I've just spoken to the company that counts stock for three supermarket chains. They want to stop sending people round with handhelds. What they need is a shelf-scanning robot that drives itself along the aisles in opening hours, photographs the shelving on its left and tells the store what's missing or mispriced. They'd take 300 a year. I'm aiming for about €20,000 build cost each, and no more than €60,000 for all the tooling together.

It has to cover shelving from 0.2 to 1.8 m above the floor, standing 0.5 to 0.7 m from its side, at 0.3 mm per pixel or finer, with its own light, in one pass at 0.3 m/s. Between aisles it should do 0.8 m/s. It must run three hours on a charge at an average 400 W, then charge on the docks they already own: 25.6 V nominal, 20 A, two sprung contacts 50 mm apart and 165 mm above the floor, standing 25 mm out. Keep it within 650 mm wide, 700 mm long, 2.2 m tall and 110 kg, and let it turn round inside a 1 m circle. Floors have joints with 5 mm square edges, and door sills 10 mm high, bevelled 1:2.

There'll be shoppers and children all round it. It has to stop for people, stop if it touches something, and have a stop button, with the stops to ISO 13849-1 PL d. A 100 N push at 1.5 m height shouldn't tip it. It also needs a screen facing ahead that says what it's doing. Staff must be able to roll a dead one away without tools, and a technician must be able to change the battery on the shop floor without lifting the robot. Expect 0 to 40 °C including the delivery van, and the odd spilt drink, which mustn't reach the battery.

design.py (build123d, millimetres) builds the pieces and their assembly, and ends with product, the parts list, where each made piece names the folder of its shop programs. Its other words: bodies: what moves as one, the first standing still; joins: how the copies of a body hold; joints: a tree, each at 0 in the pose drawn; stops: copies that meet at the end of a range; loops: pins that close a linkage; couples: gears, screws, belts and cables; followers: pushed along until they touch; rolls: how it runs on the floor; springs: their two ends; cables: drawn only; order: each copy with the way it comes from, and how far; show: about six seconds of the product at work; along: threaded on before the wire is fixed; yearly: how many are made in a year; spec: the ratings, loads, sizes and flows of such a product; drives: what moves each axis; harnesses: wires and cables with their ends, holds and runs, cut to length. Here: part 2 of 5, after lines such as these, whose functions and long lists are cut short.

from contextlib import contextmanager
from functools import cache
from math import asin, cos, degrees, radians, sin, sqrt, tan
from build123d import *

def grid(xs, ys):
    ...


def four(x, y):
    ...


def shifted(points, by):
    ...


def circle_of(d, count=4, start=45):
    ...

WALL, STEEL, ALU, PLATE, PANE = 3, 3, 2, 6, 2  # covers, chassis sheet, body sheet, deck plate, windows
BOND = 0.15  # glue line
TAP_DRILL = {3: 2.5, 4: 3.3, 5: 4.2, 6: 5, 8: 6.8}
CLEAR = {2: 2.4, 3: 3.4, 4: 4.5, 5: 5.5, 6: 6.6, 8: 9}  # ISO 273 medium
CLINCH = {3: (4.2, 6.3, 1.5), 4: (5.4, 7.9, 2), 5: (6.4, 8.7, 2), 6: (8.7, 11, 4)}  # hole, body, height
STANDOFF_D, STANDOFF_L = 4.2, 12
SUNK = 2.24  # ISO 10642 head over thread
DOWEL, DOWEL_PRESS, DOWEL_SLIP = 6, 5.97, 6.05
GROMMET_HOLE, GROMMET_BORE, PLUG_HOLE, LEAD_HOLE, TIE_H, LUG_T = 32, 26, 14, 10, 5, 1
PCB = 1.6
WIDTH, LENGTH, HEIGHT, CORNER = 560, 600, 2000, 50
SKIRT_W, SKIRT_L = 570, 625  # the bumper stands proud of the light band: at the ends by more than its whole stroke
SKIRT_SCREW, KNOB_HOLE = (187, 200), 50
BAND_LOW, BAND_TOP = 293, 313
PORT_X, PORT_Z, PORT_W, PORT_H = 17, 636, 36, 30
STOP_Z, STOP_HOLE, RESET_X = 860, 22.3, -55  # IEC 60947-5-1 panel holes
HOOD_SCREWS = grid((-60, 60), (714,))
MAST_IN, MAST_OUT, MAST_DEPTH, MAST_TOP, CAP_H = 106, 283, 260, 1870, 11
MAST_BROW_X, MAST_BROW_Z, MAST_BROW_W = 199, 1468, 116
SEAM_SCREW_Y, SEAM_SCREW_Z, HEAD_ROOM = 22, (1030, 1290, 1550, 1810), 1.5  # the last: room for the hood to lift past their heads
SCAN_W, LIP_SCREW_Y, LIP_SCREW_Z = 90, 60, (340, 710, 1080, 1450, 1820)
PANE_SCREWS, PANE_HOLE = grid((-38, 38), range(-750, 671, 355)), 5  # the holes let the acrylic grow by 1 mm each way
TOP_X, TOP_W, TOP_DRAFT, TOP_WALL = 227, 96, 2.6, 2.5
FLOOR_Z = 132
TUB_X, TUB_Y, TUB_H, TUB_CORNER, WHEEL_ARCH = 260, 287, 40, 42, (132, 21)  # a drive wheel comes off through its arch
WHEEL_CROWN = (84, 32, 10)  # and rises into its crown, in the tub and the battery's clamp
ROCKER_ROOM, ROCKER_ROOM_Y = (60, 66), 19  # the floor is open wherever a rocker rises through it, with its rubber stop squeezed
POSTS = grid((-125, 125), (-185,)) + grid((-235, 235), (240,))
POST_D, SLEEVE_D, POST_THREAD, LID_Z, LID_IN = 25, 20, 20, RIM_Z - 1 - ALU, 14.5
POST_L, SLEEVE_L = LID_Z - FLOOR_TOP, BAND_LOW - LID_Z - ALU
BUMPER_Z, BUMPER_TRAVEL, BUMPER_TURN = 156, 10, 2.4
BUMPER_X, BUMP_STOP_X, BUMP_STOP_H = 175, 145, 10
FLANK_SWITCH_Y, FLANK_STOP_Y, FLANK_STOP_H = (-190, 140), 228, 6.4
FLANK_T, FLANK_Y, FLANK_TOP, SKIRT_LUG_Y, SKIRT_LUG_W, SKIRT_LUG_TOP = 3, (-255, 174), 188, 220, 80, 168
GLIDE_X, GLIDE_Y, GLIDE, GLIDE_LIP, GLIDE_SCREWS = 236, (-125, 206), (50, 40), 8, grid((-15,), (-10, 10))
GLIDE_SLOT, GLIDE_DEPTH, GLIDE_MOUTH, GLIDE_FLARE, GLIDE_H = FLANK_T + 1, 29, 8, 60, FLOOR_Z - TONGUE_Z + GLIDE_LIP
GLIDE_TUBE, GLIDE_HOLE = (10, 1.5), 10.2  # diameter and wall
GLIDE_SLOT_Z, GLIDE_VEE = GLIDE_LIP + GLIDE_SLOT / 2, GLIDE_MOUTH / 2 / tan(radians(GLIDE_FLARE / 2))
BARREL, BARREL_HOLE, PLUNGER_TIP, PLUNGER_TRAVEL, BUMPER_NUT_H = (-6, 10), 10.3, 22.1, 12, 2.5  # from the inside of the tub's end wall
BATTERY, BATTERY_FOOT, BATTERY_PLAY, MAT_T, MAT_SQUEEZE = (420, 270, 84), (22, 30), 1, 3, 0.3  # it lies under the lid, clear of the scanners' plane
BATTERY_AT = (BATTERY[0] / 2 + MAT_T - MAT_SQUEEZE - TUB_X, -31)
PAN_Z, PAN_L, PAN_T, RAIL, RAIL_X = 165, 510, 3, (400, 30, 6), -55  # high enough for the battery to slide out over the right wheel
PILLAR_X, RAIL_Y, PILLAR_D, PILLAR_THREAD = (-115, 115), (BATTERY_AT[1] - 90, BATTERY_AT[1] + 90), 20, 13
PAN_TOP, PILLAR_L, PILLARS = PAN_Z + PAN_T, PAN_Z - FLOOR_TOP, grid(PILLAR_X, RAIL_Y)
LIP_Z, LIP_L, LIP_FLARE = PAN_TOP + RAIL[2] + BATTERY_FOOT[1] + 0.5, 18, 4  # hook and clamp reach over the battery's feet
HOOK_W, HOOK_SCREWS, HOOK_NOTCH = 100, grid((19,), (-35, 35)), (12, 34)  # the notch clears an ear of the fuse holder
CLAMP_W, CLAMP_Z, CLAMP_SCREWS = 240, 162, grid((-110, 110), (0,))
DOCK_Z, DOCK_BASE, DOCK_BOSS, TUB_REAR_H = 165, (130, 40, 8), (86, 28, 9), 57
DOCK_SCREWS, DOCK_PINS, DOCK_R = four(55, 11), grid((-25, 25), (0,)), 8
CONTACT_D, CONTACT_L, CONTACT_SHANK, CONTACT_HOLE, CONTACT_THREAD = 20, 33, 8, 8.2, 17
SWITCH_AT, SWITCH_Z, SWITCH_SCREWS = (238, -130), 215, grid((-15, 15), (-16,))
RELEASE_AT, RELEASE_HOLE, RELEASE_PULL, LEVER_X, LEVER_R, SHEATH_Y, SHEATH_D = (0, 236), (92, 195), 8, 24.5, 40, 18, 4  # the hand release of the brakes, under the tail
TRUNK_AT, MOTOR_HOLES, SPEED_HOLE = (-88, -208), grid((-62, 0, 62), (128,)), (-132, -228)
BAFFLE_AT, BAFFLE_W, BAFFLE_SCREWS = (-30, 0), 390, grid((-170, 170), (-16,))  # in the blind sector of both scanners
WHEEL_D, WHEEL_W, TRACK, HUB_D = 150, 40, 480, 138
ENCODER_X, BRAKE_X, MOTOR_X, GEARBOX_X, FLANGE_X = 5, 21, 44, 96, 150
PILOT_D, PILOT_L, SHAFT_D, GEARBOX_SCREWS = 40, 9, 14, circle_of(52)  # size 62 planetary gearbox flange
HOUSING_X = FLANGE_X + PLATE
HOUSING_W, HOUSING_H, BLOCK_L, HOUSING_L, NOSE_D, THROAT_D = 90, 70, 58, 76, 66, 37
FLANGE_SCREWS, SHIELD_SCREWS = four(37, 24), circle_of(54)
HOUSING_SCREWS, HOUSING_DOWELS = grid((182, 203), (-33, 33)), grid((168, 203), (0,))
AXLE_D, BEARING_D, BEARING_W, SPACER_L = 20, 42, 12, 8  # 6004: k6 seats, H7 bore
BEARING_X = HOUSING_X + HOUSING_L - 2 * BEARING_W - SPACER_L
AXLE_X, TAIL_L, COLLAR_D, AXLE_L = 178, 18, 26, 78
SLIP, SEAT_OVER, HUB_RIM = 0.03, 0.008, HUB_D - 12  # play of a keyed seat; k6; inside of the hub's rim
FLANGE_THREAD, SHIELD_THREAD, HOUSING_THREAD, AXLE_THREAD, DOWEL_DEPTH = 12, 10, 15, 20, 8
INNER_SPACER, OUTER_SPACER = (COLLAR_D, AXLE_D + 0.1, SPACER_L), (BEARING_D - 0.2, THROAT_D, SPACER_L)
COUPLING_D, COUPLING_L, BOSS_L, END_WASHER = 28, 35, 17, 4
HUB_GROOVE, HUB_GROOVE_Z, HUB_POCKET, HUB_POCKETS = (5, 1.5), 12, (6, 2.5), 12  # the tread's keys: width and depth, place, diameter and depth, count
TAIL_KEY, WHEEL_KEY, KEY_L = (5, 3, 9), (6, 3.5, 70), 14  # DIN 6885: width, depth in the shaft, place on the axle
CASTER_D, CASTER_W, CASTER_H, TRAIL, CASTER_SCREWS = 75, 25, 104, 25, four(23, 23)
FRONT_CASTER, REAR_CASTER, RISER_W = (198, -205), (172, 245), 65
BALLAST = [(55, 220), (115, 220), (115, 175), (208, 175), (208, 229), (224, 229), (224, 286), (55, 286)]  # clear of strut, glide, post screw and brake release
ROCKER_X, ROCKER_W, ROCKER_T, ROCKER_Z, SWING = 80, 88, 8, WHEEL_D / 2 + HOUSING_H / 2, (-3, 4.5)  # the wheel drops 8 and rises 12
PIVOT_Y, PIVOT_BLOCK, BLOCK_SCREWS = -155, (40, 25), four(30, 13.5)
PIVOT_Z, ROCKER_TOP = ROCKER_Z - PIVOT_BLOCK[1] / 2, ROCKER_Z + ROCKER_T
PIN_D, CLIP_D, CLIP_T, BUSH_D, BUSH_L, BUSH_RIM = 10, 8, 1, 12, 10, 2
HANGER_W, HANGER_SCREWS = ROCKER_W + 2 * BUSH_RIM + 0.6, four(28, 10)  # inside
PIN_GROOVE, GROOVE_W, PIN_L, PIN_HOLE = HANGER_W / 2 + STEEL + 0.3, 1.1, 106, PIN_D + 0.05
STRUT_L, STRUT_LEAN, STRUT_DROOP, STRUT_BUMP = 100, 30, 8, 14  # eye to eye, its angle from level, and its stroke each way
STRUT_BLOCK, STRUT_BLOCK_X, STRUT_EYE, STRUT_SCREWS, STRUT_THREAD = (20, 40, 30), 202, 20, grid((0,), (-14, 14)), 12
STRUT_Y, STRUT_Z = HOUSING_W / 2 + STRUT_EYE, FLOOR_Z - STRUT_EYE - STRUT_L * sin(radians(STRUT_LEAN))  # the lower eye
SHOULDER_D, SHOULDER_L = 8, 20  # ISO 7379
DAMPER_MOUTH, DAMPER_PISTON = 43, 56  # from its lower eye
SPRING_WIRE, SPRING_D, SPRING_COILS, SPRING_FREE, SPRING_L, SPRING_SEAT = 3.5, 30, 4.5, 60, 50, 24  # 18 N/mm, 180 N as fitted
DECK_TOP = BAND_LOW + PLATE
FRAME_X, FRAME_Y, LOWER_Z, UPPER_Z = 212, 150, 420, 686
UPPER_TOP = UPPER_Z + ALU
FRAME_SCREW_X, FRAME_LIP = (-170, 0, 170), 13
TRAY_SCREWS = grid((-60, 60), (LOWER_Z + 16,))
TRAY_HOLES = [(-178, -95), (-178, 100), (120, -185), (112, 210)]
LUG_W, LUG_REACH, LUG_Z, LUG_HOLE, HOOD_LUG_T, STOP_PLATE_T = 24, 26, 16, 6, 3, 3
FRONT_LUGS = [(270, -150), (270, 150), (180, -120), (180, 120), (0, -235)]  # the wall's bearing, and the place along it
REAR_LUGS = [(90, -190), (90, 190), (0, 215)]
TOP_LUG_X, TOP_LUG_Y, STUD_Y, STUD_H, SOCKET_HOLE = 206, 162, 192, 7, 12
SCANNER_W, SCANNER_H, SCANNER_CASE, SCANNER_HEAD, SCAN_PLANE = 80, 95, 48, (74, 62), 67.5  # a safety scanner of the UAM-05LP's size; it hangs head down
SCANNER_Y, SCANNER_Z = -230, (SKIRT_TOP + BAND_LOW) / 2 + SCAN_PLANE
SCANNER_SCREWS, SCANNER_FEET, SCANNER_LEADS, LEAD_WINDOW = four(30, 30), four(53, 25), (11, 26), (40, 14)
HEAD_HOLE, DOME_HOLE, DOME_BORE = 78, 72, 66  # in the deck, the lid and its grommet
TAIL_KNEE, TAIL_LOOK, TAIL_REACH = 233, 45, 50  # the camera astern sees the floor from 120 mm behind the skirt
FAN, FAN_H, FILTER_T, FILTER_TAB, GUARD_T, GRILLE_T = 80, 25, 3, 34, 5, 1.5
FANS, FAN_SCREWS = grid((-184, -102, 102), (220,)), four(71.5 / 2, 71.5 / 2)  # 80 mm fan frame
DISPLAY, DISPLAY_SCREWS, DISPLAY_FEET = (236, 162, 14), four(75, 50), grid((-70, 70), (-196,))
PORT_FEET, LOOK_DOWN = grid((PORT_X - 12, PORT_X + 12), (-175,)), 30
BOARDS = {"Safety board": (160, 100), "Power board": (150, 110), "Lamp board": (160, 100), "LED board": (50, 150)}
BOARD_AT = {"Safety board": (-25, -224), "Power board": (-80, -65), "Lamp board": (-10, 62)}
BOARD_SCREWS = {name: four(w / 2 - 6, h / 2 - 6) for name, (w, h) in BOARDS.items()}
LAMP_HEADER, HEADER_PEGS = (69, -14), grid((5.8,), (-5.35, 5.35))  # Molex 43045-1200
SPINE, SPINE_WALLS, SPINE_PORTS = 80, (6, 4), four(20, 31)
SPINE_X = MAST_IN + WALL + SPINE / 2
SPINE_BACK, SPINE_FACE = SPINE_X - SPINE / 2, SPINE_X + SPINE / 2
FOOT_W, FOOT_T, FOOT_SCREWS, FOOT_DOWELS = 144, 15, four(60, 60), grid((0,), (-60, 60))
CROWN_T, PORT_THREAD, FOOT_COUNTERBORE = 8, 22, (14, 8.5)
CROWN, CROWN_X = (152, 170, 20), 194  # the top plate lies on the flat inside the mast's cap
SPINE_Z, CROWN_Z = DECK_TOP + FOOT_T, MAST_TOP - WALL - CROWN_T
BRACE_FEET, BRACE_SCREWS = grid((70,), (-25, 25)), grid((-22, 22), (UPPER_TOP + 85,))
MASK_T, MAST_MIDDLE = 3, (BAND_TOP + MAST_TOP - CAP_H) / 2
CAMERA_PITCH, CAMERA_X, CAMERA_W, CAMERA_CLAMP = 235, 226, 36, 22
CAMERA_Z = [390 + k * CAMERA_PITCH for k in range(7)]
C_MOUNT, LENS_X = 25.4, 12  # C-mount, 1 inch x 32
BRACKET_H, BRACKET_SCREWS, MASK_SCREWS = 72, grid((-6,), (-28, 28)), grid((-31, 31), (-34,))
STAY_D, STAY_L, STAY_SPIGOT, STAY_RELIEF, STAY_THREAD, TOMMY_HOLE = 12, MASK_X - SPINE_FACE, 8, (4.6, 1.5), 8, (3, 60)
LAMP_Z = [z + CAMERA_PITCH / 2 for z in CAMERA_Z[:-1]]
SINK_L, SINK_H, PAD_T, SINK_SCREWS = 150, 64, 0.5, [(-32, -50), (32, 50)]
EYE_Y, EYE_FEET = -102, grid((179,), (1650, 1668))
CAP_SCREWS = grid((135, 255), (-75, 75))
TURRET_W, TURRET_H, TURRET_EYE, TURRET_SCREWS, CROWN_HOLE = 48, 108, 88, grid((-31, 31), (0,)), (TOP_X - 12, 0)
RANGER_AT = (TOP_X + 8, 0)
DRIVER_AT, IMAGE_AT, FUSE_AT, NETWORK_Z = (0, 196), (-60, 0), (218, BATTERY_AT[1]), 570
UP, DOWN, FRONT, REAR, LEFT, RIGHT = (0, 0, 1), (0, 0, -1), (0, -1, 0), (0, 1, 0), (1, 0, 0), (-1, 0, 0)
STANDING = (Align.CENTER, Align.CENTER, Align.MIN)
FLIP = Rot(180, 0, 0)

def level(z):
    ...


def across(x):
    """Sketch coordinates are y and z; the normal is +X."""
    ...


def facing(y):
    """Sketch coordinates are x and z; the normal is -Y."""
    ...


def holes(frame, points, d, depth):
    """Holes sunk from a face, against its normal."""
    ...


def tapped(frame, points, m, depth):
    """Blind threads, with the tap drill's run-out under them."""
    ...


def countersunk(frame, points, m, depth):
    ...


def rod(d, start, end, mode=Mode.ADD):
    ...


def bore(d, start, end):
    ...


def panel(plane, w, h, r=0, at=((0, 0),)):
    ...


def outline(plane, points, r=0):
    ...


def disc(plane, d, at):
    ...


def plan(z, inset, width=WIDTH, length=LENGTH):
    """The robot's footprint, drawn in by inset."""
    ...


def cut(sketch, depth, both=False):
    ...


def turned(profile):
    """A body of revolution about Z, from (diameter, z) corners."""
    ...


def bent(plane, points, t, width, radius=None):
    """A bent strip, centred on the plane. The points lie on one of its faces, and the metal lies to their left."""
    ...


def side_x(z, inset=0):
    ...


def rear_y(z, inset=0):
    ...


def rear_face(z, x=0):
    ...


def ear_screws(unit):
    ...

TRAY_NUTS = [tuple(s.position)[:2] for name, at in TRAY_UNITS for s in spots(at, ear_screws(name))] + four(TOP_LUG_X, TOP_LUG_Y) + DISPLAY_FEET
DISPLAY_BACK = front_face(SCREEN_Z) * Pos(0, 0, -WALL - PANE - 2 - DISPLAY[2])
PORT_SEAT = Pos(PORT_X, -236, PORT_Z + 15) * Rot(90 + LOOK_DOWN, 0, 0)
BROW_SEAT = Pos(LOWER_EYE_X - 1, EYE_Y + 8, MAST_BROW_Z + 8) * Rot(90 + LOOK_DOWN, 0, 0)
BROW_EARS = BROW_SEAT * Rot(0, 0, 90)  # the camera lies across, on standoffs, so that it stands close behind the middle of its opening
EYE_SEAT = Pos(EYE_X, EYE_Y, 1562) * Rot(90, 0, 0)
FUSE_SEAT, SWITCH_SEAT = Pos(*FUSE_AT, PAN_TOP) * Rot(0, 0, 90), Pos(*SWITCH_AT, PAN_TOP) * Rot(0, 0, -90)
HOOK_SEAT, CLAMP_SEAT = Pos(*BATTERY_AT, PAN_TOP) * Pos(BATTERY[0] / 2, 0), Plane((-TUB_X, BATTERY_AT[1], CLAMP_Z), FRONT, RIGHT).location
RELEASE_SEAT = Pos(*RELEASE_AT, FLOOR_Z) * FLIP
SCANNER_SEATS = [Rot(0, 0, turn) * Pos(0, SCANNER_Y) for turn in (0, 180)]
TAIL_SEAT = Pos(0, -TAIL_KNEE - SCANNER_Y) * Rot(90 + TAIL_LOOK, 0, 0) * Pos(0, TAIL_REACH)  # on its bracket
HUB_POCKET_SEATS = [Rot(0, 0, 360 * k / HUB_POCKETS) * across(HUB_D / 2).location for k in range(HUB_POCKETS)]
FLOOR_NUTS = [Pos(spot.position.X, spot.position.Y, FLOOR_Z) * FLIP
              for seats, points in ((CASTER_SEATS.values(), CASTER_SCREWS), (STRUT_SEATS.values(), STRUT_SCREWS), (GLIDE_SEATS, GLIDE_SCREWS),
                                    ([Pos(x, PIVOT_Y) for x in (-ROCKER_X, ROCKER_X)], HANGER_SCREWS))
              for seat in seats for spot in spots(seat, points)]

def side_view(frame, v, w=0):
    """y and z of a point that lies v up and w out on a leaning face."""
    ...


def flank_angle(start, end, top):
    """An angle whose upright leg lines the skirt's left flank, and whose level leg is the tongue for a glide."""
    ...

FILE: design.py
# ======================================================================================================================
# Chassis
# ======================================================================================================================
def make_chassis_tub():
    x, y, top = TUB_X - TUB_CORNER, TUB_Y - TUB_CORNER, level(STEEL)
    flat_x, flat_y = TUB_X - 2 * STEEL, TUB_Y - 2 * STEEL
    with BuildPart() as tub:
        bent(Plane.XZ, [(-TUB_X, TUB_H), (-TUB_X, 0), (TUB_X, 0), (TUB_X, TUB_H)], STEEL, 2 * y)
        bent(Plane.YZ, [(-TUB_Y, TUB_H), (-TUB_Y, 0), (TUB_Y, 0), (TUB_Y, TUB_REAR_H)], STEEL, 2 * x)
        extrude(outline(Plane.XY, [(flat_x, y), (x, flat_y), (-x, flat_y), (-flat_x, y), (-flat_x, -y), (-x, -flat_y), (x, -flat_y), (flat_x, -y)]), amount=STEEL)
        for side in (-1, 1):
            cut(panel(Plane.XY, WHEEL_W + 28, WHEEL_ARCH[0], 6, [(side * (TRACK / 2 + 10), 0)]), WHEEL_ARCH[1])
            cut(panel(across(side * TUB_X), WHEEL_CROWN[0], 2 * WHEEL_CROWN[1], WHEEL_CROWN[2]), STEEL, both=True)
            cut(panel(Plane.XY, 60, HOUSING_W + 6, 6, [(side * (HOUSING_SCREWS[0][0] + 20), 4)]), STEEL)  # the drive's screws rise into it
            cut(panel(Plane.XY, *ROCKER_ROOM, 6, [(side * (HOUSING_X + 25), ROCKER_ROOM_Y)]), STEEL)  # and the rocker's tail
            holes(facing(side * (TUB_Y - STEEL / 2) - STEEL), grid((-BUMPER_X, BUMPER_X), (BUMPER_Z - FLOOR_Z,)), BARREL_HOLE, 2 * STEEL)
            holes(across(side * (TUB_X - STEEL / 2) + STEEL), grid(FLANK_SWITCH_Y, (BUMPER_Z - FLOOR_Z,)), BARREL_HOLE, 2 * STEEL)
        cut(panel(Plane.XY, 2 * LEVER_X + 24, 2 * SHEATH_Y + 24, 6), STEEL)  # over the brakes' levers
        holes(top, [tuple(nut.position)[:2] for nut in FLOOR_NUTS], CLINCH[6][0], STEEL)
        holes(Pos(0, 0, -FLOOR_Z) * CLAMP_SEAT, CLAMP_SCREWS, CLINCH[5][0], STEEL)
        holes(Pos(0, 0, -FLOOR_Z) * RELEASE_SEAT, SWITCH_SCREWS, CLINCH[4][0], STEEL)
        holes(top, POSTS, CLEAR[8], STEEL)
        holes(top, [*MOTOR_HOLES, RELEASE_HOLE, SPEED_HOLE], GROMMET_HOLE, STEEL)
        holes(top, PILLARS, CLEAR[6], STEEL)
        holes(top, shifted(ear_screws("Motor driver"), DRIVER_AT), CLINCH[4][0], STEEL)
        holes(top, shifted(BOARD_SCREWS["Safety board"], BOARD_AT["Safety board"]), STANDOFF_D, STEEL)
        dock = (0, DOCK_Z - FLOOR_Z)
        cut(panel(facing(TUB_Y), DOCK_BOSS[0] + 0.6, DOCK_BOSS[1] + 0.6, DOCK_R, [dock]), STEEL)
        holes(facing(TUB_Y - STEEL), shifted(DOCK_SCREWS, dock), CLINCH[4][0], STEEL)
    return tub.part


def strut_threads():
    """Y and Z of the threads for the strut's block. Both sides of the housing have them, so that it serves left and right."""
    return [(STRUT_Z - WHEEL_D / 2 + y, STRUT_BLOCK_X - HOUSING_X) for _, y in STRUT_SCREWS]


def make_bearing_housing():
    """Z runs along the axle from the gearbox's side; the face at +Y bolts under the rocker."""
    seat, roof = BEARING_X - HOUSING_X, Plane((0, HOUSING_H / 2, -HOUSING_X), UP, REAR)
    with BuildPart() as housing:
        Box(HOUSING_W, HOUSING_H, BLOCK_L, align=STANDING)
        rod(NOSE_D, BLOCK_L, HOUSING_L)
        bore(THROAT_D, 0, seat)
        with Locations((0, 0, HOUSING_L)):
            CounterSinkHole(BEARING_D / 2, BEARING_D / 2 + 0.5, HOUSING_L - seat, 90)
        with Locations(FLIP):
            CounterSinkHole(PILOT_D / 2, PILOT_D / 2 + 0.5, PILOT_L - PLATE + 1, 90)
        tapped(level(HOUSING_L), SHIELD_SCREWS, 4, SHIELD_THREAD)
        tapped(FLIP, FLANGE_SCREWS, 5, FLANGE_THREAD)
        tapped(roof, HOUSING_SCREWS, 8, HOUSING_THREAD)
        holes(roof, HOUSING_DOWELS, DOWEL_PRESS, DOWEL_DEPTH)
        holes(roof, HOUSING_DOWELS, DOWEL - 0.2, DOWEL_DEPTH + 1)
        tapped(across(HOUSING_W / 2), strut_threads(), 6, STRUT_THREAD)
        tapped(across(-HOUSING_W / 2).location * FLIP, [(y, -z) for y, z in strut_threads()], 6, STRUT_THREAD)
    return housing.part


def make_motor_plate():
    with BuildPart() as plate:
        extrude(panel(Plane.XY, HOUSING_W, HOUSING_H - 1, 5), amount=PLATE)
        bore(PILOT_D + 0.4, 0, PLATE)
        holes(level(PLATE), FLANGE_SCREWS, CLEAR[5], PLATE)
        countersunk(level(PLATE), GEARBOX_SCREWS, 5, PLATE)
    return plate.part


def make_hub_shield():
    with BuildPart() as shield:
        rod(NOSE_D, 0, ALU)
        bore(COLLAR_D + 1.6, 0, ALU)
        holes(level(ALU), SHIELD_SCREWS, CLEAR[4], ALU)
    return shield.part


def make_axle():
    collar, tail = BEARING_X - AXLE_X, SHAFT_D - SLIP
    with BuildPart() as axle:
        turned([(0, 0), (tail - 1, 0), (tail, 0.5), (tail, TAIL_L), (COLLAR_D, TAIL_L), (COLLAR_D, collar), (AXLE_D + SEAT_OVER, collar),
                (AXLE_D + SEAT_OVER, AXLE_L - 0.8), (AXLE_D - 1.6, AXLE_L), (0, AXLE_L)])
        tapped(level(AXLE_L), [(0, 0)], 8, AXLE_THREAD)
        for d, (width, depth, z) in ((SHAFT_D, TAIL_KEY), (AXLE_D, WHEEL_KEY)):
            with BuildSketch(facing(d / 2)):
                with Locations((0, z)):
                    SlotOverall(KEY_L, width, rotation=90)
            extrude(amount=depth, mode=Mode.SUBTRACT)
    return axle.part


def sleeve(outer, inner, length, edge=0.4):
    turned([(inner, edge), (inner + 2 * edge, 0), (outer - 2 * edge, 0), (outer, edge), (outer, length - edge),
            (outer - 2 * edge, length), (inner + 2 * edge, length), (inner, length - edge)])


def keyway_top(d, key):
    """From the axis to the floor of a hub's keyway, DIN 6885."""
    return d / 2 + key[0] - key[1] + 0.3


def make_bearing_spacer():
    with BuildPart() as spacer:
        sleeve(*INNER_SPACER)
    return spacer.part


def make_outer_spacer():
    with BuildPart() as spacer:
        sleeve(*OUTER_SPACER)
    return spacer.part


def make_coupling():
    top = keyway_top(SHAFT_D, TAIL_KEY)
    with BuildPart() as coupling:
        sleeve(COUPLING_D, SHAFT_D, COUPLING_L)
        cut(panel(Plane.XY, TAIL_KEY[0] + 0.05, top, at=[(0, top / 2)]), COUPLING_L)
        holes(facing(-COUPLING_D / 2), [(0, COUPLING_L - TAIL_KEY[2])], 4, COUPLING_D / 2)
    return coupling.part


def tread_keys(mode):
    """The tread fills two grooves in the hub's rim, which hold it sideways, and a ring of pockets, which drive it."""
    (width, depth), (d, deep) = HUB_GROOVE, HUB_POCKET
    for z in (-HUB_GROOVE_Z, HUB_GROOVE_Z):
        revolve(panel(Plane.XZ, 2 * depth, width, at=[(HUB_D / 2, z)]), Axis.Z, mode=mode)
    with BuildPart(mode=Mode.PRIVATE) as pocket:
        turned([(0, -deep - 0.3 * d), (d, -deep), (d, 1), (0, 1)])
    with Locations(*HUB_POCKET_SEATS):
        add(pocket.part, mode=mode)


def make_wheel_hub():
    """A closed dish that reaches over the housing's nose, with no hole for a finger; z = 0 is the wheel's middle plane."""
    half, rim, hole, top = WHEEL_W / 2, HUB_RIM, AXLE_D + SLIP, keyway_top(AXLE_D, WHEEL_KEY)
    with BuildPart() as hub:
        turned([(hole, 0.5), (hole + 1, 0), (rim - 8, 0), (rim, -4), (rim, -half), (HUB_D, -half), (HUB_D, half), (rim, half),
                (rim - 6, BOSS_L), (hole + 1, BOSS_L), (hole, BOSS_L - 0.5)])
        cut(panel(Plane.XY, WHEEL_KEY[0] + 0.05, top, at=[(0, top / 2)]), BOSS_L)
        tread_keys(Mode.SUBTRACT)
    return hub.part


def make_tread():
    half = WHEEL_W / 2 - 1
    with BuildPart() as tread:
        turned([(HUB_D, -half), (WHEEL_D - 5, -half), (WHEEL_D - 1, 2 - half), (WHEEL_D, 0), (WHEEL_D - 1, half - 2), (WHEEL_D - 5, half), (HUB_D, half)])
        tread_keys(Mode.ADD)
    return tread.part


def make_caster_riser():
    with BuildPart() as riser:
        Box(RISER_W, RISER_W, FLOOR_Z - CASTER_H, align=STANDING)
        holes(FLIP, CASTER_SCREWS, CLEAR[6], FLOOR_Z - CASTER_H)
    return riser.part


def make_ballast_plate():
    """Stands over a rear caster in place of a riser, against a push from behind. Drawn for the left side; turned over, it serves the right."""
    half = (FLOOR_Z - CASTER_H) / 2
    with BuildPart() as plate:
        extrude(outline(Plane.XY, BALLAST, 3), amount=half, both=True)
        holes(level(half), shifted(CASTER_SCREWS, REAR_CASTER), CLEAR[6], 2 * half)
    return plate.part


def make_rocker():
    """Drawn for the left side; turned over, it serves the right. Its pivot lies inboard of the front caster."""
    inner, outer, nose, tail = ROCKER_X - ROCKER_W / 2, ROCKER_X + ROCKER_W / 2, PIVOT_Y - 23, HOUSING_W / 2
    wheel_side, top = HOUSING_X + BLOCK_L, level(ROCKER_T / 2)
    with BuildPart() as rocker:
        extrude(outline(Plane.XY, [(inner, nose), (outer, nose), (outer, PIVOT_Y + 28), (wheel_side, -tail - 10), (wheel_side, tail), (HOUSING_X, tail),
                                   (HOUSING_X, -20), (inner, PIVOT_Y + 35)], 6), amount=ROCKER_T / 2, both=True)
        holes(top, HOUSING_SCREWS, CLEAR[8], ROCKER_T)
        holes(top, HOUSING_DOWELS, DOWEL_SLIP, ROCKER_T)
        holes(top, shifted(BLOCK_SCREWS, (ROCKER_X, PIVOT_Y)), 6, ROCKER_T)
    return rocker.part


def make_strut_block():
    """Carries an eye of the strut: one on the drive's housing, one under the tub. It is steel, since the screw's narrow shoulder seats on it."""
    width, _, height = STRUT_BLOCK
    with BuildPart() as block:
        Box(*STRUT_BLOCK, align=STANDING)
        holes(level(height), STRUT_SCREWS, CLEAR[6], height)
        holes(across(width / 2), [(0, STRUT_EYE)], 6, width)
    return block.part


def make_strut_spring():
    with BuildPart() as spring:
        rod(SPRING_D, 0, SPRING_L)
        bore(SPRING_D - 2 * SPRING_WIRE, 0, SPRING_L)
    return spring.part


def make_pivot_block():
    with BuildPart() as block:
        Box(ROCKER_W, *PIVOT_BLOCK)
        with Locations(across(ROCKER_W / 2), across(-ROCKER_W / 2).location * FLIP):
            CounterSinkHole(BUSH_D / 2, BUSH_D / 2 + 0.5, ROCKER_W / 2, 90)
        holes(level(PIVOT_BLOCK[1] / 2), BLOCK_SCREWS, CLEAR[6], PIVOT_BLOCK[1])
    return block.part


def make_rocker_hanger():
    """z = 0 is the pivot's axis."""
    x, roof = HANGER_W / 2, FLOOR_Z - STEEL - PIVOT_Z
    with BuildPart() as hanger:
        bent(Plane.XZ, [(-x, -14), (-x, roof), (x, roof), (x, -14)], STEEL, PIVOT_BLOCK[0])
        fillet(hanger.edges().filter_by(Axis.X).group_by(Axis.Z)[0], 10)
        holes(level(roof + STEEL), HANGER_SCREWS, CLEAR[6], STEEL)
        holes(across(x + STEEL), [(0, 0)], PIN_HOLE, HANGER_W + 2 * STEEL)
    return hanger.part


def make_pivot_pin():
    """Grooves for DIN 6799 clips, size 8."""
    end = [(PIN_D, PIN_GROOVE), (CLIP_D, PIN_GROOVE), (CLIP_D, PIN_GROOVE + GROOVE_W), (PIN_D, PIN_GROOVE + GROOVE_W), (PIN_D, PIN_L / 2 - 0.5), (PIN_D - 1, PIN_L / 2), (0, PIN_L / 2)]
    with BuildPart() as pin:
        turned([(d, -z) for d, z in end[::-1]] + end)
    return pin.part


def make_battery_tray():
    """Carries battery, fuse and switch, and covers the drive wheels."""
    front, rear = (BATTERY_AT[1] + side * (BATTERY[1] / 2 + BATTERY_PLAY + PAN_T) for side in (-1, 1))
    top, down = level(PAN_T), Pos(0, 0, -PAN_Z)
    with BuildPart() as tray:
        bent(Plane.YZ, [(front, 26), (front, 0), (rear, 0), (rear, 26)], PAN_T, PAN_L)
        holes(top, PILLARS, CLEAR[6], PAN_T)
        for seat, points, m in ((HOOK_SEAT, HOOK_SCREWS, 6), (FUSE_SEAT, ear_screws("Main fuse"), 4), (SWITCH_SEAT, SWITCH_SCREWS, 4)):
            holes(down * seat, points, CLINCH[m][0], PAN_T)
    return tray.part


def make_battery_rail():
    with BuildPart() as rail:
        extrude(panel(Plane.XY, *RAIL[:2], 10, [(RAIL_X, 0)]), amount=RAIL[2])
        countersunk(level(RAIL[2]), grid(PILLAR_X, (0,)), 6, RAIL[2])
    return rail.part


def make_battery_hook():
    """Its flared lip takes the battery's far foot with play, so that only the rails rub."""
    h, foot = LIP_Z - PAN_TOP, HOOK_SCREWS[0][0] + 10
    with BuildPart() as hook:
        bent(Plane.XZ, [(-LIP_L, h + LIP_FLARE), (0, h), (0, 0), (foot, 0)], STEEL, HOOK_W)
        cut(panel(Plane.XY, 2 * HOOK_NOTCH[0], HOOK_NOTCH[1], 3, [(foot, 0)]), STEEL)
        holes(level(STEEL), HOOK_SCREWS, CLEAR[6], STEEL)
    return hook.part


def make_battery_clamp():
    """Screwed to the outside of the tub, it presses the battery home. Y points up."""
    h = LIP_Z - CLAMP_Z
    with BuildPart() as clamp:
        bent(Plane.YZ, [(-9, 0), (h, 0), (h, -LIP_L)], STEEL, CLAMP_W)
        cut(panel(Plane.XY, WHEEL_CROWN[0], 2 * WHEEL_CROWN[1], WHEEL_CROWN[2], [(BATTERY_AT[1], FLOOR_Z - CLAMP_Z)]), STEEL)  # over the right wheel
        holes(level(STEEL), CLAMP_SCREWS, CLEAR[5], STEEL)
    return clamp.part


def make_battery_mat():
    with BuildPart() as mat:
        extrude(panel(Plane.XY, 20, 14, 3), amount=MAT_T)
    return mat.part


def make_switch_bracket():
    z = SWITCH_Z - PAN_TOP
    with BuildPart() as bracket:
        bent(Plane.YZ, [(-26, 0), (STEEL, 0), (STEEL, z + 28)], STEEL, KNOB_HOLE + 6)
        holes(level(STEEL), SWITCH_SCREWS, CLEAR[4], STEEL)
        holes(facing(0), [(0, z)], STOP_HOLE, STEEL)
    return bracket.part


def make_dock_block():
    w, h, t = DOCK_BASE
    with BuildPart() as block:
        Box(w, h, t, align=STANDING)
        extrude(panel(level(t), *DOCK_BOSS[:2], DOCK_R), amount=DOCK_BOSS[2])
        holes(level(t), DOCK_SCREWS, CLEAR[4], t)
        holes(level(t + DOCK_BOSS[2]), DOCK_PINS, CONTACT_HOLE, t + DOCK_BOSS[2])
    return block.part


def make_dock_contact():
    with BuildPart() as contact:
        turned([(0, -CONTACT_L), (4.6, -CONTACT_L), (6, 0.7 - CONTACT_L), (6, CONTACT_THREAD + 1 - CONTACT_L),
                (CONTACT_SHANK, CONTACT_THREAD + 3 - CONTACT_L), (CONTACT_SHANK, 0), (CONTACT_D, 0), (CONTACT_D, 1.5), (CONTACT_D - 1, 2), (0, 2)])
    return contact.part


def tapped_rod(d, length, m, thread):
    turned([(0, 0), (d - 1, 0), (d, 0.5), (d, length - 0.5), (d - 1, length), (0, length)])
    for end in (level(length), FLIP):
        tapped(end, [(0, 0)], m, thread)


def make_post():
    with BuildPart() as post:
        tapped_rod(POST_D, POST_L, 8, POST_THREAD)
    return post.part


def make_pillar():
    with BuildPart() as pillar:
        tapped_rod(PILLAR_D, PILLAR_L, 6, PILLAR_THREAD)
    return pillar.part


def make_gap_sleeve():
    with BuildPart() as spacer:
        sleeve(SLEEVE_D, CLEAR[8], SLEEVE_L)
    return spacer.part


def make_base_lid():
    """The floor of the scanners' gap. Its openings have collars, and what is spilt on it runs off outside the tub."""
    with BuildPart() as lid:
        extrude(panel(Plane.XY, SKIRT_W - 2 * LID_IN, SKIRT_L - 2 * LID_IN, CORNER - WALL), amount=ALU)
        holes(level(ALU), POSTS, CLEAR[8], ALU)
        holes(level(ALU), grid((0,), (SCANNER_Y, -SCANNER_Y)), DOME_HOLE, ALU)
        holes(level(ALU), [TRUNK_AT], GROMMET_HOLE, ALU)
        holes(level(ALU), shifted(BAFFLE_SCREWS, BAFFLE_AT), CLINCH[4][0], ALU)
    return lid.part


def make_gap_baffle():
    with BuildPart() as baffle:
        bent(Plane.YZ, [(-26, 0), (0, 0), (0, SLEEVE_L - 1)], ALU, BAFFLE_W)
        holes(level(ALU), BAFFLE_SCREWS, CLEAR[4], ALU)
    return baffle.part


def make_skirt_glide():
    """The tongue lies on its lower lip, free by the skirt's stroke in every level direction. The slot flares at both ends, to lead the tongue in."""
    (w, d), z, flare = GLIDE, GLIDE_SLOT_Z, GLIDE_MOUTH / 2
    with BuildPart() as glide:
        Box(w, d, GLIDE_H, align=STANDING)
        cut(panel(across(w / 2), d, GLIDE_SLOT, at=[(0, z)]), -GLIDE_DEPTH)
        for side in (-1, 1):
            y = side * d / 2
            cut(outline(across(w / 2), [(y, z - flare), (y, z + flare), (y - side * GLIDE_VEE, z)]), -GLIDE_DEPTH)
            with Locations(Plane((w / 2 - GLIDE_DEPTH, y, z), UP, (0, -side, 0))):
                Cone(flare, 0, GLIDE_VEE, align=STANDING, mode=Mode.SUBTRACT)
        holes(FLIP, GLIDE_SCREWS, GLIDE_HOLE, GLIDE_H)
    return glide.part


def make_glide_sleeve():
    """Takes the screw's preload, under which the acetal would creep."""
    d, wall = GLIDE_TUBE
    with BuildPart() as tube:
        rod(d, 0, GLIDE_H)
        bore(d - 2 * wall, 0, GLIDE_H)
    return tube.part


def make_skirt_lug():
    """Carries the rear skirt, backs the seam, and meets a side stop."""
    with BuildPart() as lug:
        flank_angle(-SKIRT_LUG_W / 2, SKIRT_LUG_W / 2, SKIRT_LUG_TOP)
        fillet(lug.edges().filter_by(Axis.Z).group_by(Axis.X)[0], 6)
    return lug.part


# ======================================================================================================================
# Body frame
# ======================================================================================================================
def lug_place(bearing, along):
    """Where a lug of the lower body meets the footprint; its X points out."""
    return Rot(0, 0, bearing) * Pos((LENGTH if bearing % 180 else WIDTH) / 2, along, DECK_TOP)


def make_deck():
    top = level(PLATE)
    lugs = [tuple((lug_place(*lug) * Pos(-LUG_REACH, 0)).position)[:2] for lug in FRONT_LUGS + REAR_LUGS]
    with BuildPart() as deck:
        extrude(plan(0, WALL + BOND), amount=PLATE)
        for seat in SCANNER_SEATS:
            holes(seat * FLIP, [(0, 0)], HEAD_HOLE, PLATE)
            holes(seat * FLIP, SCANNER_FEET, 4, PLATE)
        holes(top, FANS, 76, PLATE)
        holes(top, [TRUNK_AT], GROMMET_HOLE, PLATE)
        holes(top, POSTS, CLEAR[8], PLATE)
        holes(top, shifted(FOOT_SCREWS, (SPINE_X, 0)), CLINCH[6][0], PLATE)
        holes(top, shifted(FOOT_DOWELS, (SPINE_X, 0)), DOWEL_SLIP, PLATE)
        holes(top, grid(FRAME_SCREW_X, [side * (FRAME_Y + ALU + FRAME_LIP) for side in (-1, 1)]), 5, PLATE)
        holes(top, lugs + shifted(ear_screws("Image computer"), IMAGE_AT), 4, PLATE)
        holes(top, [hole for fan in FANS for hole in shifted(FAN_SCREWS, fan)], 4, PLATE)
    return deck.part


def make_intake_grille():
    """Lies under the deck. It guards a fan, and the filter's magnetic frame clings to it."""
    with BuildPart() as grille:
        extrude(panel(Plane.XY, FAN, FAN, 4), amount=GRILLE_T)
        cut(panel(Plane.XY, 6, 60, 1, grid(range(-28, 29, 8), (0,))), GRILLE_T)
    return grille.part


def lead_window(z):
    cut(panel(level(z), *LEAD_WINDOW, 5, [(0, SCANNER_LEADS[1])]), ALU)


def make_scanner_bracket():
    h, wall, foot = SCANNER_Z - DECK_TOP, SCANNER_W / 2 + 2, SCANNER_FEET[-1][0] + 8
    with BuildPart() as bracket:
        bent(Plane.XZ, [(-foot, 0), (-wall, 0), (-wall, h), (wall, h), (wall, 0), (foot, 0)], ALU, SCANNER_W)
        holes(level(ALU), SCANNER_FEET, CLEAR[4], ALU)
        holes(level(h + ALU), SCANNER_SCREWS, CLEAR[4], ALU)
        lead_window(h)
    return bracket.part

def make_tail_bracket():
    """Stands on the rear scanner's bracket, under two of its screws, and holds the floor camera that looks astern."""
    with BuildPart() as bracket:
        bent(Plane.YZ, [side_view(TAIL_SEAT, 23), side_view(TAIL_SEAT, -TAIL_REACH), (SCANNER_W / 2, 0)], ALU, SCANNER_W - 4)
        holes(level(ALU), SCANNER_SCREWS[1::2], CLEAR[4], ALU)
        lead_window(0)
        holes(TAIL_SEAT, ear_screws("Floor camera"), CLINCH[3][0], ALU)
        holes(TAIL_SEAT, [(0, 0)], PLUG_HOLE, ALU)
    return bracket.part


def make_bulkhead():
    h, web, lip = UPPER_Z - DECK_TOP, facing(-ALU), FRAME_LIP + 11
    with BuildPart() as bulkhead:
        bent(Plane.YZ, [(-lip - ALU, 0), (0, 0), (0, h - ALU), (lip, h - ALU)], ALU, 2 * FRAME_X)
        cut(panel(web, 110, 60, 12, grid((-85, 85), (52,))), -ALU)
        cut(panel(web, 105, 170, 15, grid((-112, 112), (255,))), -ALU)
        holes(level(ALU), grid(FRAME_SCREW_X, (-ALU - FRAME_LIP,)), CLEAR[5], ALU)
        holes(level(h), grid(FRAME_SCREW_X, (FRAME_LIP,)), CLINCH[5][0], ALU)
        holes(web, shifted(TRAY_SCREWS, (0, -DECK_TOP)), CLEAR[5], ALU)
        holes(web, shifted(ear_screws("Network switch"), (0, NETWORK_Z - DECK_TOP)), CLINCH[4][0], ALU)
    return bulkhead.part


def make_lower_tray():
    with BuildPart() as tray:
        bent(across(-42), [(-FRAME_Y, 28), (-FRAME_Y, 0), (FRAME_Y, 0), (FRAME_Y, 28)], ALU, 244)
        holes(facing(-FRAME_Y), shifted(TRAY_SCREWS, (0, -LOWER_Z)), CLINCH[5][0], 2 * FRAME_Y)
        for board in ("Power board", "Lamp board"):
            holes(level(ALU), shifted(BOARD_SCREWS[board], BOARD_AT[board]), STANDOFF_D, ALU)
    return tray.part


def make_upper_tray():
    """Ties the frame, the mast and the shells together; its rear tab takes the hood's two screws."""
    top = level(ALU)
    with BuildPart() as tray:
        extrude(panel(Plane.XY, 440, 484, 32), amount=ALU)
        bent(Plane.YZ, [(FRAME_Y, 0), *[(rear_y(UPPER_Z + z, WALL + 0.05), z) for z in (0, 42)]], ALU, 160)
        cut(panel(Plane.XY, 200, 220, 12, [(SPINE_BACK + 95, 0)]), ALU)
        holes(top, grid(FRAME_SCREW_X, (FRAME_LIP - FRAME_Y, FRAME_Y - FRAME_LIP)), CLEAR[5], ALU)
        holes(top, TRAY_HOLES, GROMMET_HOLE, ALU)
        holes(top, TRAY_NUTS, CLINCH[4][0], ALU)
        holes(top, BRACE_FEET, CLINCH[5][0], ALU)
        holes(top, PORT_FEET, CLEAR[3], ALU)
        holes(top, four(TOP_LUG_X, STUD_Y), SOCKET_HOLE, ALU)
        for x, z in HOOD_SCREWS:
            holes(Pos(0, 0, -UPPER_Z) * rear_face(z, x), [(0, 0)], CLINCH[4][0], WALL + ALU + 1)
    return tray.part


def make_mast_brace():
    with BuildPart() as brace:
        bent(Plane.XZ, [(-52, 0), (0, 0), (0, 98)], STEEL, 72)
        holes(level(STEEL), shifted(BRACE_FEET, (-SPINE_BACK, 0)), CLEAR[5], STEEL)
        holes(across(0), shifted(BRACE_SCREWS, (0, -UPPER_TOP)), CLEAR[6], STEEL)
    return brace.part


def make_lower_lug():
    """Its rubber socket drops over a stud on the deck."""
    with BuildPart() as lug:
        pad = [(side_x(DECK_TOP + z, WALL + BOND) - WIDTH / 2, z) for z in (LUG_Z, LUG_Z + 28)]
        bent(Plane.XZ, [(-LUG_REACH - 11, LUG_Z), *pad], ALU, LUG_W)
        holes(level(LUG_Z + ALU), [(-LUG_REACH, 0)], SOCKET_HOLE, ALU)
    return lug.part


def make_upper_lug():
    with BuildPart() as lug:
        bent(Plane.XZ, [*[(side_x(UPPER_TOP + z, WALL + BOND) - TOP_LUG_X, z) for z in (-26, ALU)], (-9, ALU)], ALU, LUG_W)
        bore(LUG_HOLE, 0, ALU)
    return lug.part


def make_hood_lug():
    with BuildPart() as lug:
        bent(Plane.XZ, [(-9, 0), *[(side_x(UPPER_TOP + STUD_H + z, WALL + BOND) - TOP_LUG_X, z) for z in (0, 34)]], HOOD_LUG_T, LUG_W)
        bore(CLINCH[4][0], 0, HOOD_LUG_T)
    return lug.part


def make_display_bracket():
    back = Pos(0, 0, -UPPER_TOP) * DISPLAY_BACK
    knee = side_view(back, -95)
    with BuildPart() as bracket:
        bent(Plane.YZ, [side_view(back, 62), knee, (knee[0], 0), (DISPLAY_FEET[0][1] + 10, 0)], ALU, 176)
        cut(panel(Plane(back), 110, 60, 10), -ALU)
        holes(back, DISPLAY_SCREWS, CLEAR[3], ALU)
        holes(level(ALU), DISPLAY_FEET, CLEAR[4], ALU)
    return bracket.part


def make_port_bracket():
    seat = Pos(0, 0, -UPPER_Z) * PORT_SEAT
    with BuildPart() as bracket:
        bent(across(PORT_X), [(PORT_FEET[0][1] + 8, 0), side_view(seat, -seat.position.Z / cos(radians(LOOK_DOWN))), side_view(seat, -23)], ALU, 38)
        holes(Plane.XY, PORT_FEET, CLINCH[3][0], ALU)
        holes(seat, ear_screws("Floor camera"), CLINCH[3][0], ALU)
        holes(seat, [(0, 0)], PLUG_HOLE, ALU)
    return bracket.part


def bare_board(name):
    extrude(panel(Plane.XY, *BOARDS[name], 2), amount=PCB)
    holes(level(PCB), BOARD_SCREWS[name], 3.2, PCB)


def make_safety_board():
    with BuildPart() as board:
        bare_board("Safety board")
    return board.part


def make_power_board():
    with BuildPart() as board:
        bare_board("Power board")
    return board.part


def make_lamp_board():
    with BuildPart() as board:
        bare_board("Lamp board")
        holes(level(PCB), shifted(HEADER_PEGS, LAMP_HEADER), 3, PCB)
    return board.part


# ======================================================================================================================
# Mast
# ======================================================================================================================
def make_led_board():
    with BuildPart() as board:
        bare_board("LED board")
    return board.part


def make_mast_foot():
    with BuildPart() as foot:
        Box(FOOT_W, FOOT_W, FOOT_T, align=STANDING)
        holes(FLIP, FOOT_SCREWS, CLEAR[6], FOOT_T)
        holes(FLIP, SPINE_PORTS, CLEAR[8], FOOT_T)
        holes(FLIP, SPINE_PORTS, *FOOT_COUNTERBORE)
        holes(FLIP, FOOT_DOWELS, DOWEL_PRESS, FOOT_T)
    return foot.part


def spine_section():
    with BuildSketch() as section:
        RectangleRounded(SPINE, SPINE, 2)
        with BuildSketch(mode=Mode.SUBTRACT) as void:
            Rectangle(SPINE - 2 * SPINE_WALLS[0], SPINE - 2 * SPINE_WALLS[1])
            with Locations(*SPINE_PORTS):
                Circle(7, mode=Mode.SUBTRACT)
            fillet(void.vertices(), 1)
        with Locations(*SPINE_PORTS):
            Circle(TAP_DRILL[8] / 2, mode=Mode.SUBTRACT)
    return section.sketch


def spine_threads():
    """The tapped holes in the spine's walls: face, places, thread, wall."""
    half, thick, thin = SPINE / 2, *SPINE_WALLS
    face, back, flank = across(half), Plane((-half, 0, 0), FRONT, RIGHT), facing(-half)
    column = [hole for pattern, heights in ((BRACKET_SCREWS, CAMERA_Z), (SINK_SCREWS, LAMP_Z)) for z in heights for hole in shifted(pattern, (0, z - SPINE_Z))]
    stays = [hole for z in CAMERA_Z for hole in shifted(MASK_SCREWS, (0, z - SPINE_Z))]
    return [(face, column, 4, thick), (face, stays, 6, thick), (back, shifted(grid((-SEAM_SCREW_Y, SEAM_SCREW_Y), SEAM_SCREW_Z), (0, -SPINE_Z)), 3, thick),
            (back, shifted(BRACE_SCREWS, (0, -SPINE_Z)), 6, thick), (flank, shifted(EYE_FEET, (-SPINE_X, -SPINE_Z)), 4, thin)]


def make_spine():
    length = CROWN_Z - SPINE_Z
    with BuildPart() as spine:
        extrude(spine_section(), amount=length)
        for end in (FLIP, level(length)):
            holes(end, SPINE_PORTS, 8, PORT_THREAD)
        for face, points, m, wall in spine_threads():
            holes(face, points, m, wall + 0.5)
    return spine.part


def make_camera_bracket():
    """The camera turns about its front screw and is clamped by the rear one in an arc."""
    y, pivot = CAMERA_W / 2, (CAMERA_X - SPINE_FACE, 0)
    with BuildPart() as bracket:
        bent(Plane.XY, [(ALU, -18), (ALU, y), (pivot[0] + LENS_X, y)], ALU, BRACKET_H)
        holes(across(ALU), BRACKET_SCREWS, CLEAR[4], ALU)
        holes(facing(y), [pivot], CLEAR[3], ALU)
        with BuildSketch(facing(y)):
            with BuildLine(mode=Mode.PRIVATE) as swing:
                CenterArc(pivot, CAMERA_CLAMP, 155, 50)
            SlotArc(swing.edge(), CLEAR[3])
        extrude(amount=-ALU, mode=Mode.SUBTRACT)
    return bracket.part


def make_baffle_stay():
    """Carries the light baffle and the covers from the spine, clear of the cameras. A pin in the cross hole tightens it."""
    neck, relief = STAY_RELIEF
    with BuildPart() as stay:
        turned([(0, -STAY_SPIGOT), (neck, -STAY_SPIGOT), (6, 0.7 - STAY_SPIGOT), (6, -relief), (neck, -relief), (neck, 0), (STAY_D, 0),
                (STAY_D, STAY_L - 0.5), (STAY_D - 1, STAY_L), (0, STAY_L)])
        tapped(level(STAY_L), [(0, 0)], 3, STAY_THREAD)
        holes(across(STAY_D / 2), [(0, TOMMY_HOLE[1])], TOMMY_HOLE[0], STAY_D)
    return stay.part


def sink_section():
    """Y points from the spine to the shelf."""
    width = BOARDS["LED board"][0]
    with BuildSketch() as section:
        with Locations((0, 2)):
            Rectangle(SPINE - 4, 4)
        with Locations((0, SINK_H / 2)):
            Rectangle(5, SINK_H)
        with Locations((0, SINK_H - 2.5)):
            Rectangle(width, 5)
        with Locations(*grid((0,), range(14, SINK_H - 10, 12))):
            Rectangle(width - 2, 2.5)
        fillet(section.vertices(), 0.8)
    return section.sketch


def make_lamp_sink():
    with BuildPart() as sink:
        extrude(sink_section(), amount=SINK_L / 2, both=True)
        holes(facing(0), [(-x, z) for x, z in SINK_SCREWS], CLEAR[4], 4)
        holes(facing(SINK_H - 5), BOARD_SCREWS["LED board"], 3, 5)
    return sink.part


def make_light_baffle():
    """A black mask behind the scan window, which keeps the lamps' light out of the lenses."""
    top, shift = level(MASK_T), (0, -MAST_MIDDLE)
    with BuildPart() as mask:
        extrude(panel(Plane.XY, 2 * LIP_SCREW_Y + 20, MAST_TOP - CAP_H - BAND_TOP - 4, 4), amount=MASK_T)
        cut(panel(Plane.XY, 38, 72, 18, shifted(grid((0,), CAMERA_Z), shift)), MASK_T)
        cut(panel(Plane.XY, 30, SINK_L - 20, 5, shifted(grid((0,), LAMP_Z), shift)), MASK_T)
        countersunk(top, [hole for z in CAMERA_Z for hole in shifted(MASK_SCREWS, (0, z - MAST_MIDDLE))], 3, MASK_T)
        holes(top, shifted(grid((-LIP_SCREW_Y, LIP_SCREW_Y), LIP_SCREW_Z), shift) + PANE_SCREWS, 3, MASK_T)
    return mask.part


def make_eye_bracket():
    """Carries the mast's two depth cameras; z = 0 is the ridge of the brow."""
    down, flank = Pos(0, 0, -MAST_BROW_Z), -SPINE / 2 - ALU
    feet, seat = shifted(EYE_FEET, (0, -MAST_BROW_Z)), down * BROW_SEAT
    arm = feet[0][1] - 16
    with BuildPart() as bracket:
        knee = side_view(seat, (seat.position.Y - EYE_Y) / sin(radians(LOOK_DOWN)))
        bent(across(218), [(flank, feet[1][1] + 9), (flank, arm), (EYE_Y, arm), knee, side_view(seat, -14)], ALU, 96)
        holes(facing(flank), feet, CLEAR[4], ALU)
        holes(down * EYE_SEAT, ear_screws("Depth camera"), CLINCH[3][0], ALU)
        holes(down * BROW_EARS, ear_screws("Floor camera"), STANDOFF_D, ALU)
        holes(seat, [(0, 0)], PLUG_HOLE, ALU)
    return bracket.part


def make_top_plate():
    top = level(CROWN_T)
    with BuildPart() as plate:
        extrude(panel(Plane.XY, *CROWN, [(CROWN_X, 0)]), amount=CROWN_T)
        countersunk(top, shifted(SPINE_PORTS, (SPINE_X, 0)), 8, CROWN_T)
        holes(top, [CROWN_HOLE, RANGER_AT], PLUG_HOLE, CROWN_T)
        holes(top, CAP_SCREWS + shifted(TURRET_SCREWS, (TOP_X, 0)) + shifted(ear_screws("Laser ranger"), RANGER_AT), 3, CROWN_T)
    return plate.part


TURRET_SEATS = [Rot(0, 0, turn) * Pos(0, -TURRET_W / 2, TURRET_EYE) * Rot(90, 0, 0) for turn in range(0, 360, 90)] + [Pos(0, 0, TURRET_H)]


def make_camera_turret():
    """Stands over the upper ranger and carries five cameras: ahead, behind, to both sides and up."""
    with BuildPart() as turret:
        extrude(panel(Plane.XY, 76, TURRET_W, 8), amount=WALL)
        extrude(panel(Plane.XY, TURRET_W, TURRET_W, 5), amount=TURRET_H)
        cut(panel(Plane.XY, TURRET_W - 2 * WALL, TURRET_W - 2 * WALL, 2), TURRET_H - WALL)
        cut(panel(Plane.YZ, 28, 48, 6, [(0, 32)]), TURRET_W, both=True)
        holes(level(WALL), TURRET_SCREWS, CLEAR[3], WALL)
        for seat in TURRET_SEATS:
            holes(seat, [(0, 0)], LEAD_HOLE, WALL)
            for boss in ear_screws("Top camera"):
                extrude(disc(Plane(seat), 5.5, boss), amount=-7)
            holes(seat, ear_screws("Top camera"), 1.7, 7)
    return turret.part


# ======================================================================================================================
# Bought parts, modelled simply to catalogue sizes
# ======================================================================================================================
def hexagon(flats, start, end, mode=Mode.ADD):
    extrude(outline(level(start), circle_of(flats / cos(radians(30)), 6, 0)), amount=end - start, mode=mode)


def make_screw(kind, m, length):
    key = {"Cap": {3: 2.5, 4: 3, 5: 4, 6: 5, 8: 6}}.get(kind, {2.2: 1.5, 3: 2, 4: 2.5, 5: 3, 6: 4, 8: 5})[m]
    wide = {3: 5.5, 4: 7, 5: 8.5, 6: 10, 8: 13}[m] if kind == "Cap" else {2.2: 4.2, 3: 5.7, 4: 7.6, 5: 9.5, 6: 10.5, 8: 14}[m]
    head = {"Cap": [(m, 0), (wide, 0), (wide, 0.9 * m), (0.9 * wide, m)], "Countersunk": [(m, (1 - SUNK) * m / 2), (SUNK * m, 0)],
            "Tapping": [(m, 0), (wide, 0), (wide, 1), (2.8, 1.83)]}.get(kind, [(m, 0), (wide, 0), (wide, 0.1 * m), (0.85 * wide, 0.28 * m), (0.45 * wide, 0.55 * m)])
    top, tip = head[-1][1], [(0.4, -length), (m, 0.8 * m - length)] if kind == "Tapping" else [(0.8 * m, -length), (m, 0.1 * m - length)]
    with BuildPart() as screw:
        turned([(0, -length), *tip, *head, (0, top)])
        hexagon(key, top - 0.4 * m, top, Mode.SUBTRACT)
    return screw.part


def make_flanged_screw(m, flange):
    with BuildPart() as screw:
        add(make_screw("Button", m, 8))
        rod(flange, 0, 0.4)
    return screw.part


def make_nut(m, flats, height):
    with BuildPart() as nut:
        hexagon(flats, 0, height)
        bore(m, 0, height)
    return nut.part


def make_bump_stop(height):
    with BuildPart() as pad:
        turned([(0, -height), (16.8, -height), (20, 0), (0, 0)])
    return pad.part


def make_ring(outer, inner, length, start=0):
    """Washers, bearing rings, standoffs and, without a bore, pins."""
    with BuildPart() as ring:
        rod(outer, start, start + length)
        if inner:
            bore(inner, start, start + length)
    return ring.part


def make_clinch_nut(m):
    shank, body, height = CLINCH[m]
    with BuildPart() as nut:
        turned([(m, -0.9), (shank, -0.9), (shank, 0), (body, 0), (body, height), (m, height)])
    return nut.part


def make_key(width):
    with BuildPart() as key:
        with BuildSketch(Plane.XZ):
            SlotOverall(KEY_L, width, rotation=90)
        extrude(amount=-width)
    return key.part


def make_gearbox_case():
    """The parts of the gearmotor share one origin, in the middle of its flange."""
    back = GEARBOX_X - FLANGE_X
    with BuildPart() as case:
        turned([(16, back), (62, back), (62, 0), (PILOT_D - SLIP, 0), (PILOT_D - SLIP, PILOT_L), (17.1, PILOT_L), (17.1, -12), (50, -12), (50, back + 5), (16, back + 5)])
        holes(Plane.XY, GEARBOX_SCREWS, 5, 10)
    return case.part


def make_gearbox_output():
    tip, (width, depth, place) = AXLE_X - FLANGE_X - 0.5, TAIL_KEY
    with BuildPart() as output:
        turned([(0, -31), (48, -31), (48, -12.1), (17, -12.1), (17, PILOT_L + 1), (SHAFT_D - SLIP, PILOT_L + 1), (SHAFT_D - SLIP, tip - 0.5), (SHAFT_D - 1, tip), (0, tip)])
        add(Pos(0, SHAFT_D / 2 - depth, tip - place) * make_key(width))
    return output.part


def make_motor_stator():
    back, front = MOTOR_X - FLANGE_X, GEARBOX_X - FLANGE_X
    with BuildPart() as stator:
        turned([(8.1, back), (58, back), (60, back + 1), (60, front), (8.1, front), (8.1, front - 6), (31, front - 6), (31, back + 6), (8.1, back + 6)])
    return stator.part


def make_motor_rotor():
    """Shaft, magnets and sun pinion."""
    with BuildPart() as rotor:
        rod(8, ENCODER_X - FLANGE_X + 3, -31.2)
        rod(30, MOTOR_X - FLANGE_X + 6.1, GEARBOX_X - FLANGE_X - 6.1)
        rod(12, GEARBOX_X - FLANGE_X + 6, -31.2)
    return rotor.part


def make_motor_can(d, start, end, room):
    """The case of the brake or the encoder, with the room for its disc."""
    back, front = start - FLANGE_X, end - FLANGE_X
    with BuildPart() as can:
        turned([(8.4, back), (d - 2, back), (d, back + 1), (d, front), (8.4, front), (8.4, back + 10.2), (room, back + 10.2), (room, back + 5.8), (8.4, back + 5.8)])
    return can.part


def make_brake():
    """The ring of its hand release runs in a groove, and the lug takes the sheath of the release cable."""
    z = LEVER_X - FLANGE_X
    with BuildPart() as brake:
        add(make_motor_can(54, BRAKE_X, MOTOR_X, 44))
        add(make_ring(56, 48, 3.2, z - 1.6), mode=Mode.SUBTRACT)
        for x in (-SHEATH_Y, SHEATH_Y):
            extrude(panel(level(z + 2), 4, 26, at=[(x, LEVER_R - 9)]), amount=4)
            extrude(panel(level(z + 2), 4, 8, at=[(x, LEVER_R)]), amount=-5.5)
        cut(disc(Plane.YZ, SHEATH_D + 0.4, (LEVER_R, z)), 2 * SHEATH_Y, both=True)
    return brake.part


def make_brake_lever():
    with BuildPart() as lever:
        rod(54, -1.5, 1.5)
        extrude(panel(Plane.XY, 8, 24, 3, [(0, LEVER_R - 8)]), amount=1.5, both=True)
        bore(48.2, -1.5, 1.5)
    return lever.part


def make_release_sleeve():
    """z = 0 is the back of the panel."""
    with BuildPart() as case:
        extrude(panel(Plane.XY, 40, 30, 5), amount=-36)
        rod(22, 0, 8)
        bore(8.1, -20, 8)
        bore(12.2, -20, RELEASE_PULL - 17)
        holes(level(-20), grid((-3, 3), (0,)), SHEATH_D + 0.4, 16)
    return case.part


def make_release_knob():
    with BuildPart() as knob:
        turned([(0, -20), (12, -20), (12, -17), (8, -17), (8, 26), (21, 30), (21, 36), (17, 38), (0, 38)])
    return knob.part


def make_caster_plate():
    """The caster's parts count z from the floor."""
    with BuildPart() as plate:
        extrude(panel(level(CASTER_H), 60, 60, 6), amount=-3)
        turned([(0, 85), (18, 85), (18, 88.9), (12, 88.9), (12, 97), (42, 97), (42, CASTER_H - 3), (0, CASTER_H - 3)])
        holes(level(CASTER_H), CASTER_SCREWS, CLEAR[6], 3)
    return plate.part


def make_caster_fork():
    axle = (TRAIL, CASTER_D / 2)
    with BuildPart() as fork:
        rod(46, 89, 96.9)
        for side in (-1, 1):
            leg = outline(across(side * (CASTER_W / 2 + 1.6)), [(-16, 93), (TRAIL - 10, 28), (TRAIL + 11, 28), (16, 93)], 4)
            extrude(leg, amount=1.4, both=True)
        extrude(disc(Plane.YZ, 8, axle), amount=CASTER_W / 2 + 4.5, both=True)
        bore(12.1, 89, 97)
    return fork.part


def make_caster_wheel():
    half = CASTER_W / 2
    with BuildPart() as wheel:
        side = [(8.1, half), (22, half), (26, half - 5), (54, half - 5), (58, half), (CASTER_D - 7, half), (CASTER_D - 1.5, half - 4), (CASTER_D, 3)]
        turned(side + [(d, -z) for d, z in side[::-1]])
    return wheel.part


def make_bush():
    with BuildPart() as bush:
        turned([(PIN_D + 0.08, -BUSH_L), (BUSH_D + 0.06, -BUSH_L), (BUSH_D + 0.06, 0), (18, 0), (18, BUSH_RIM), (PIN_D + 0.08, BUSH_RIM)])
    return bush.part


def damper_eye(z):
    extrude(disc(Plane.YZ, 16, (0, z)), amount=SHOULDER_L / 2 - 0.1, both=True)
    cut(disc(Plane.YZ, SHOULDER_D + 0.05, (0, z)), SHOULDER_L, both=True)


def make_damper_case():
    """The damper's parts count z from its lower eye."""
    seat, spigot, piston = SPRING_SEAT + SPRING_L, SPRING_D - 2 * SPRING_WIRE - 0.6, DAMPER_PISTON
    with BuildPart() as case:
        turned([(0, DAMPER_MOUTH), (18, DAMPER_MOUTH), (18, seat - 4), (spigot, seat - 3), (spigot, seat), (SPRING_D + 2, seat), (SPRING_D + 2, seat + 2),
                (18, seat + 2), (18, STRUT_L - 12), (10, STRUT_L - 6), (0, STRUT_L - 6)])
        damper_eye(STRUT_L)
        bore(6.1, DAMPER_MOUTH, piston)
        bore(14.1, piston - STRUT_DROOP, piston + 6 + STRUT_BUMP)
    return case.part


def make_damper_rod():
    with BuildPart() as piston:
        rod(6, SPRING_SEAT - 6, DAMPER_PISTON)
        rod(14, DAMPER_PISTON, DAMPER_PISTON + 6)
    return piston.part
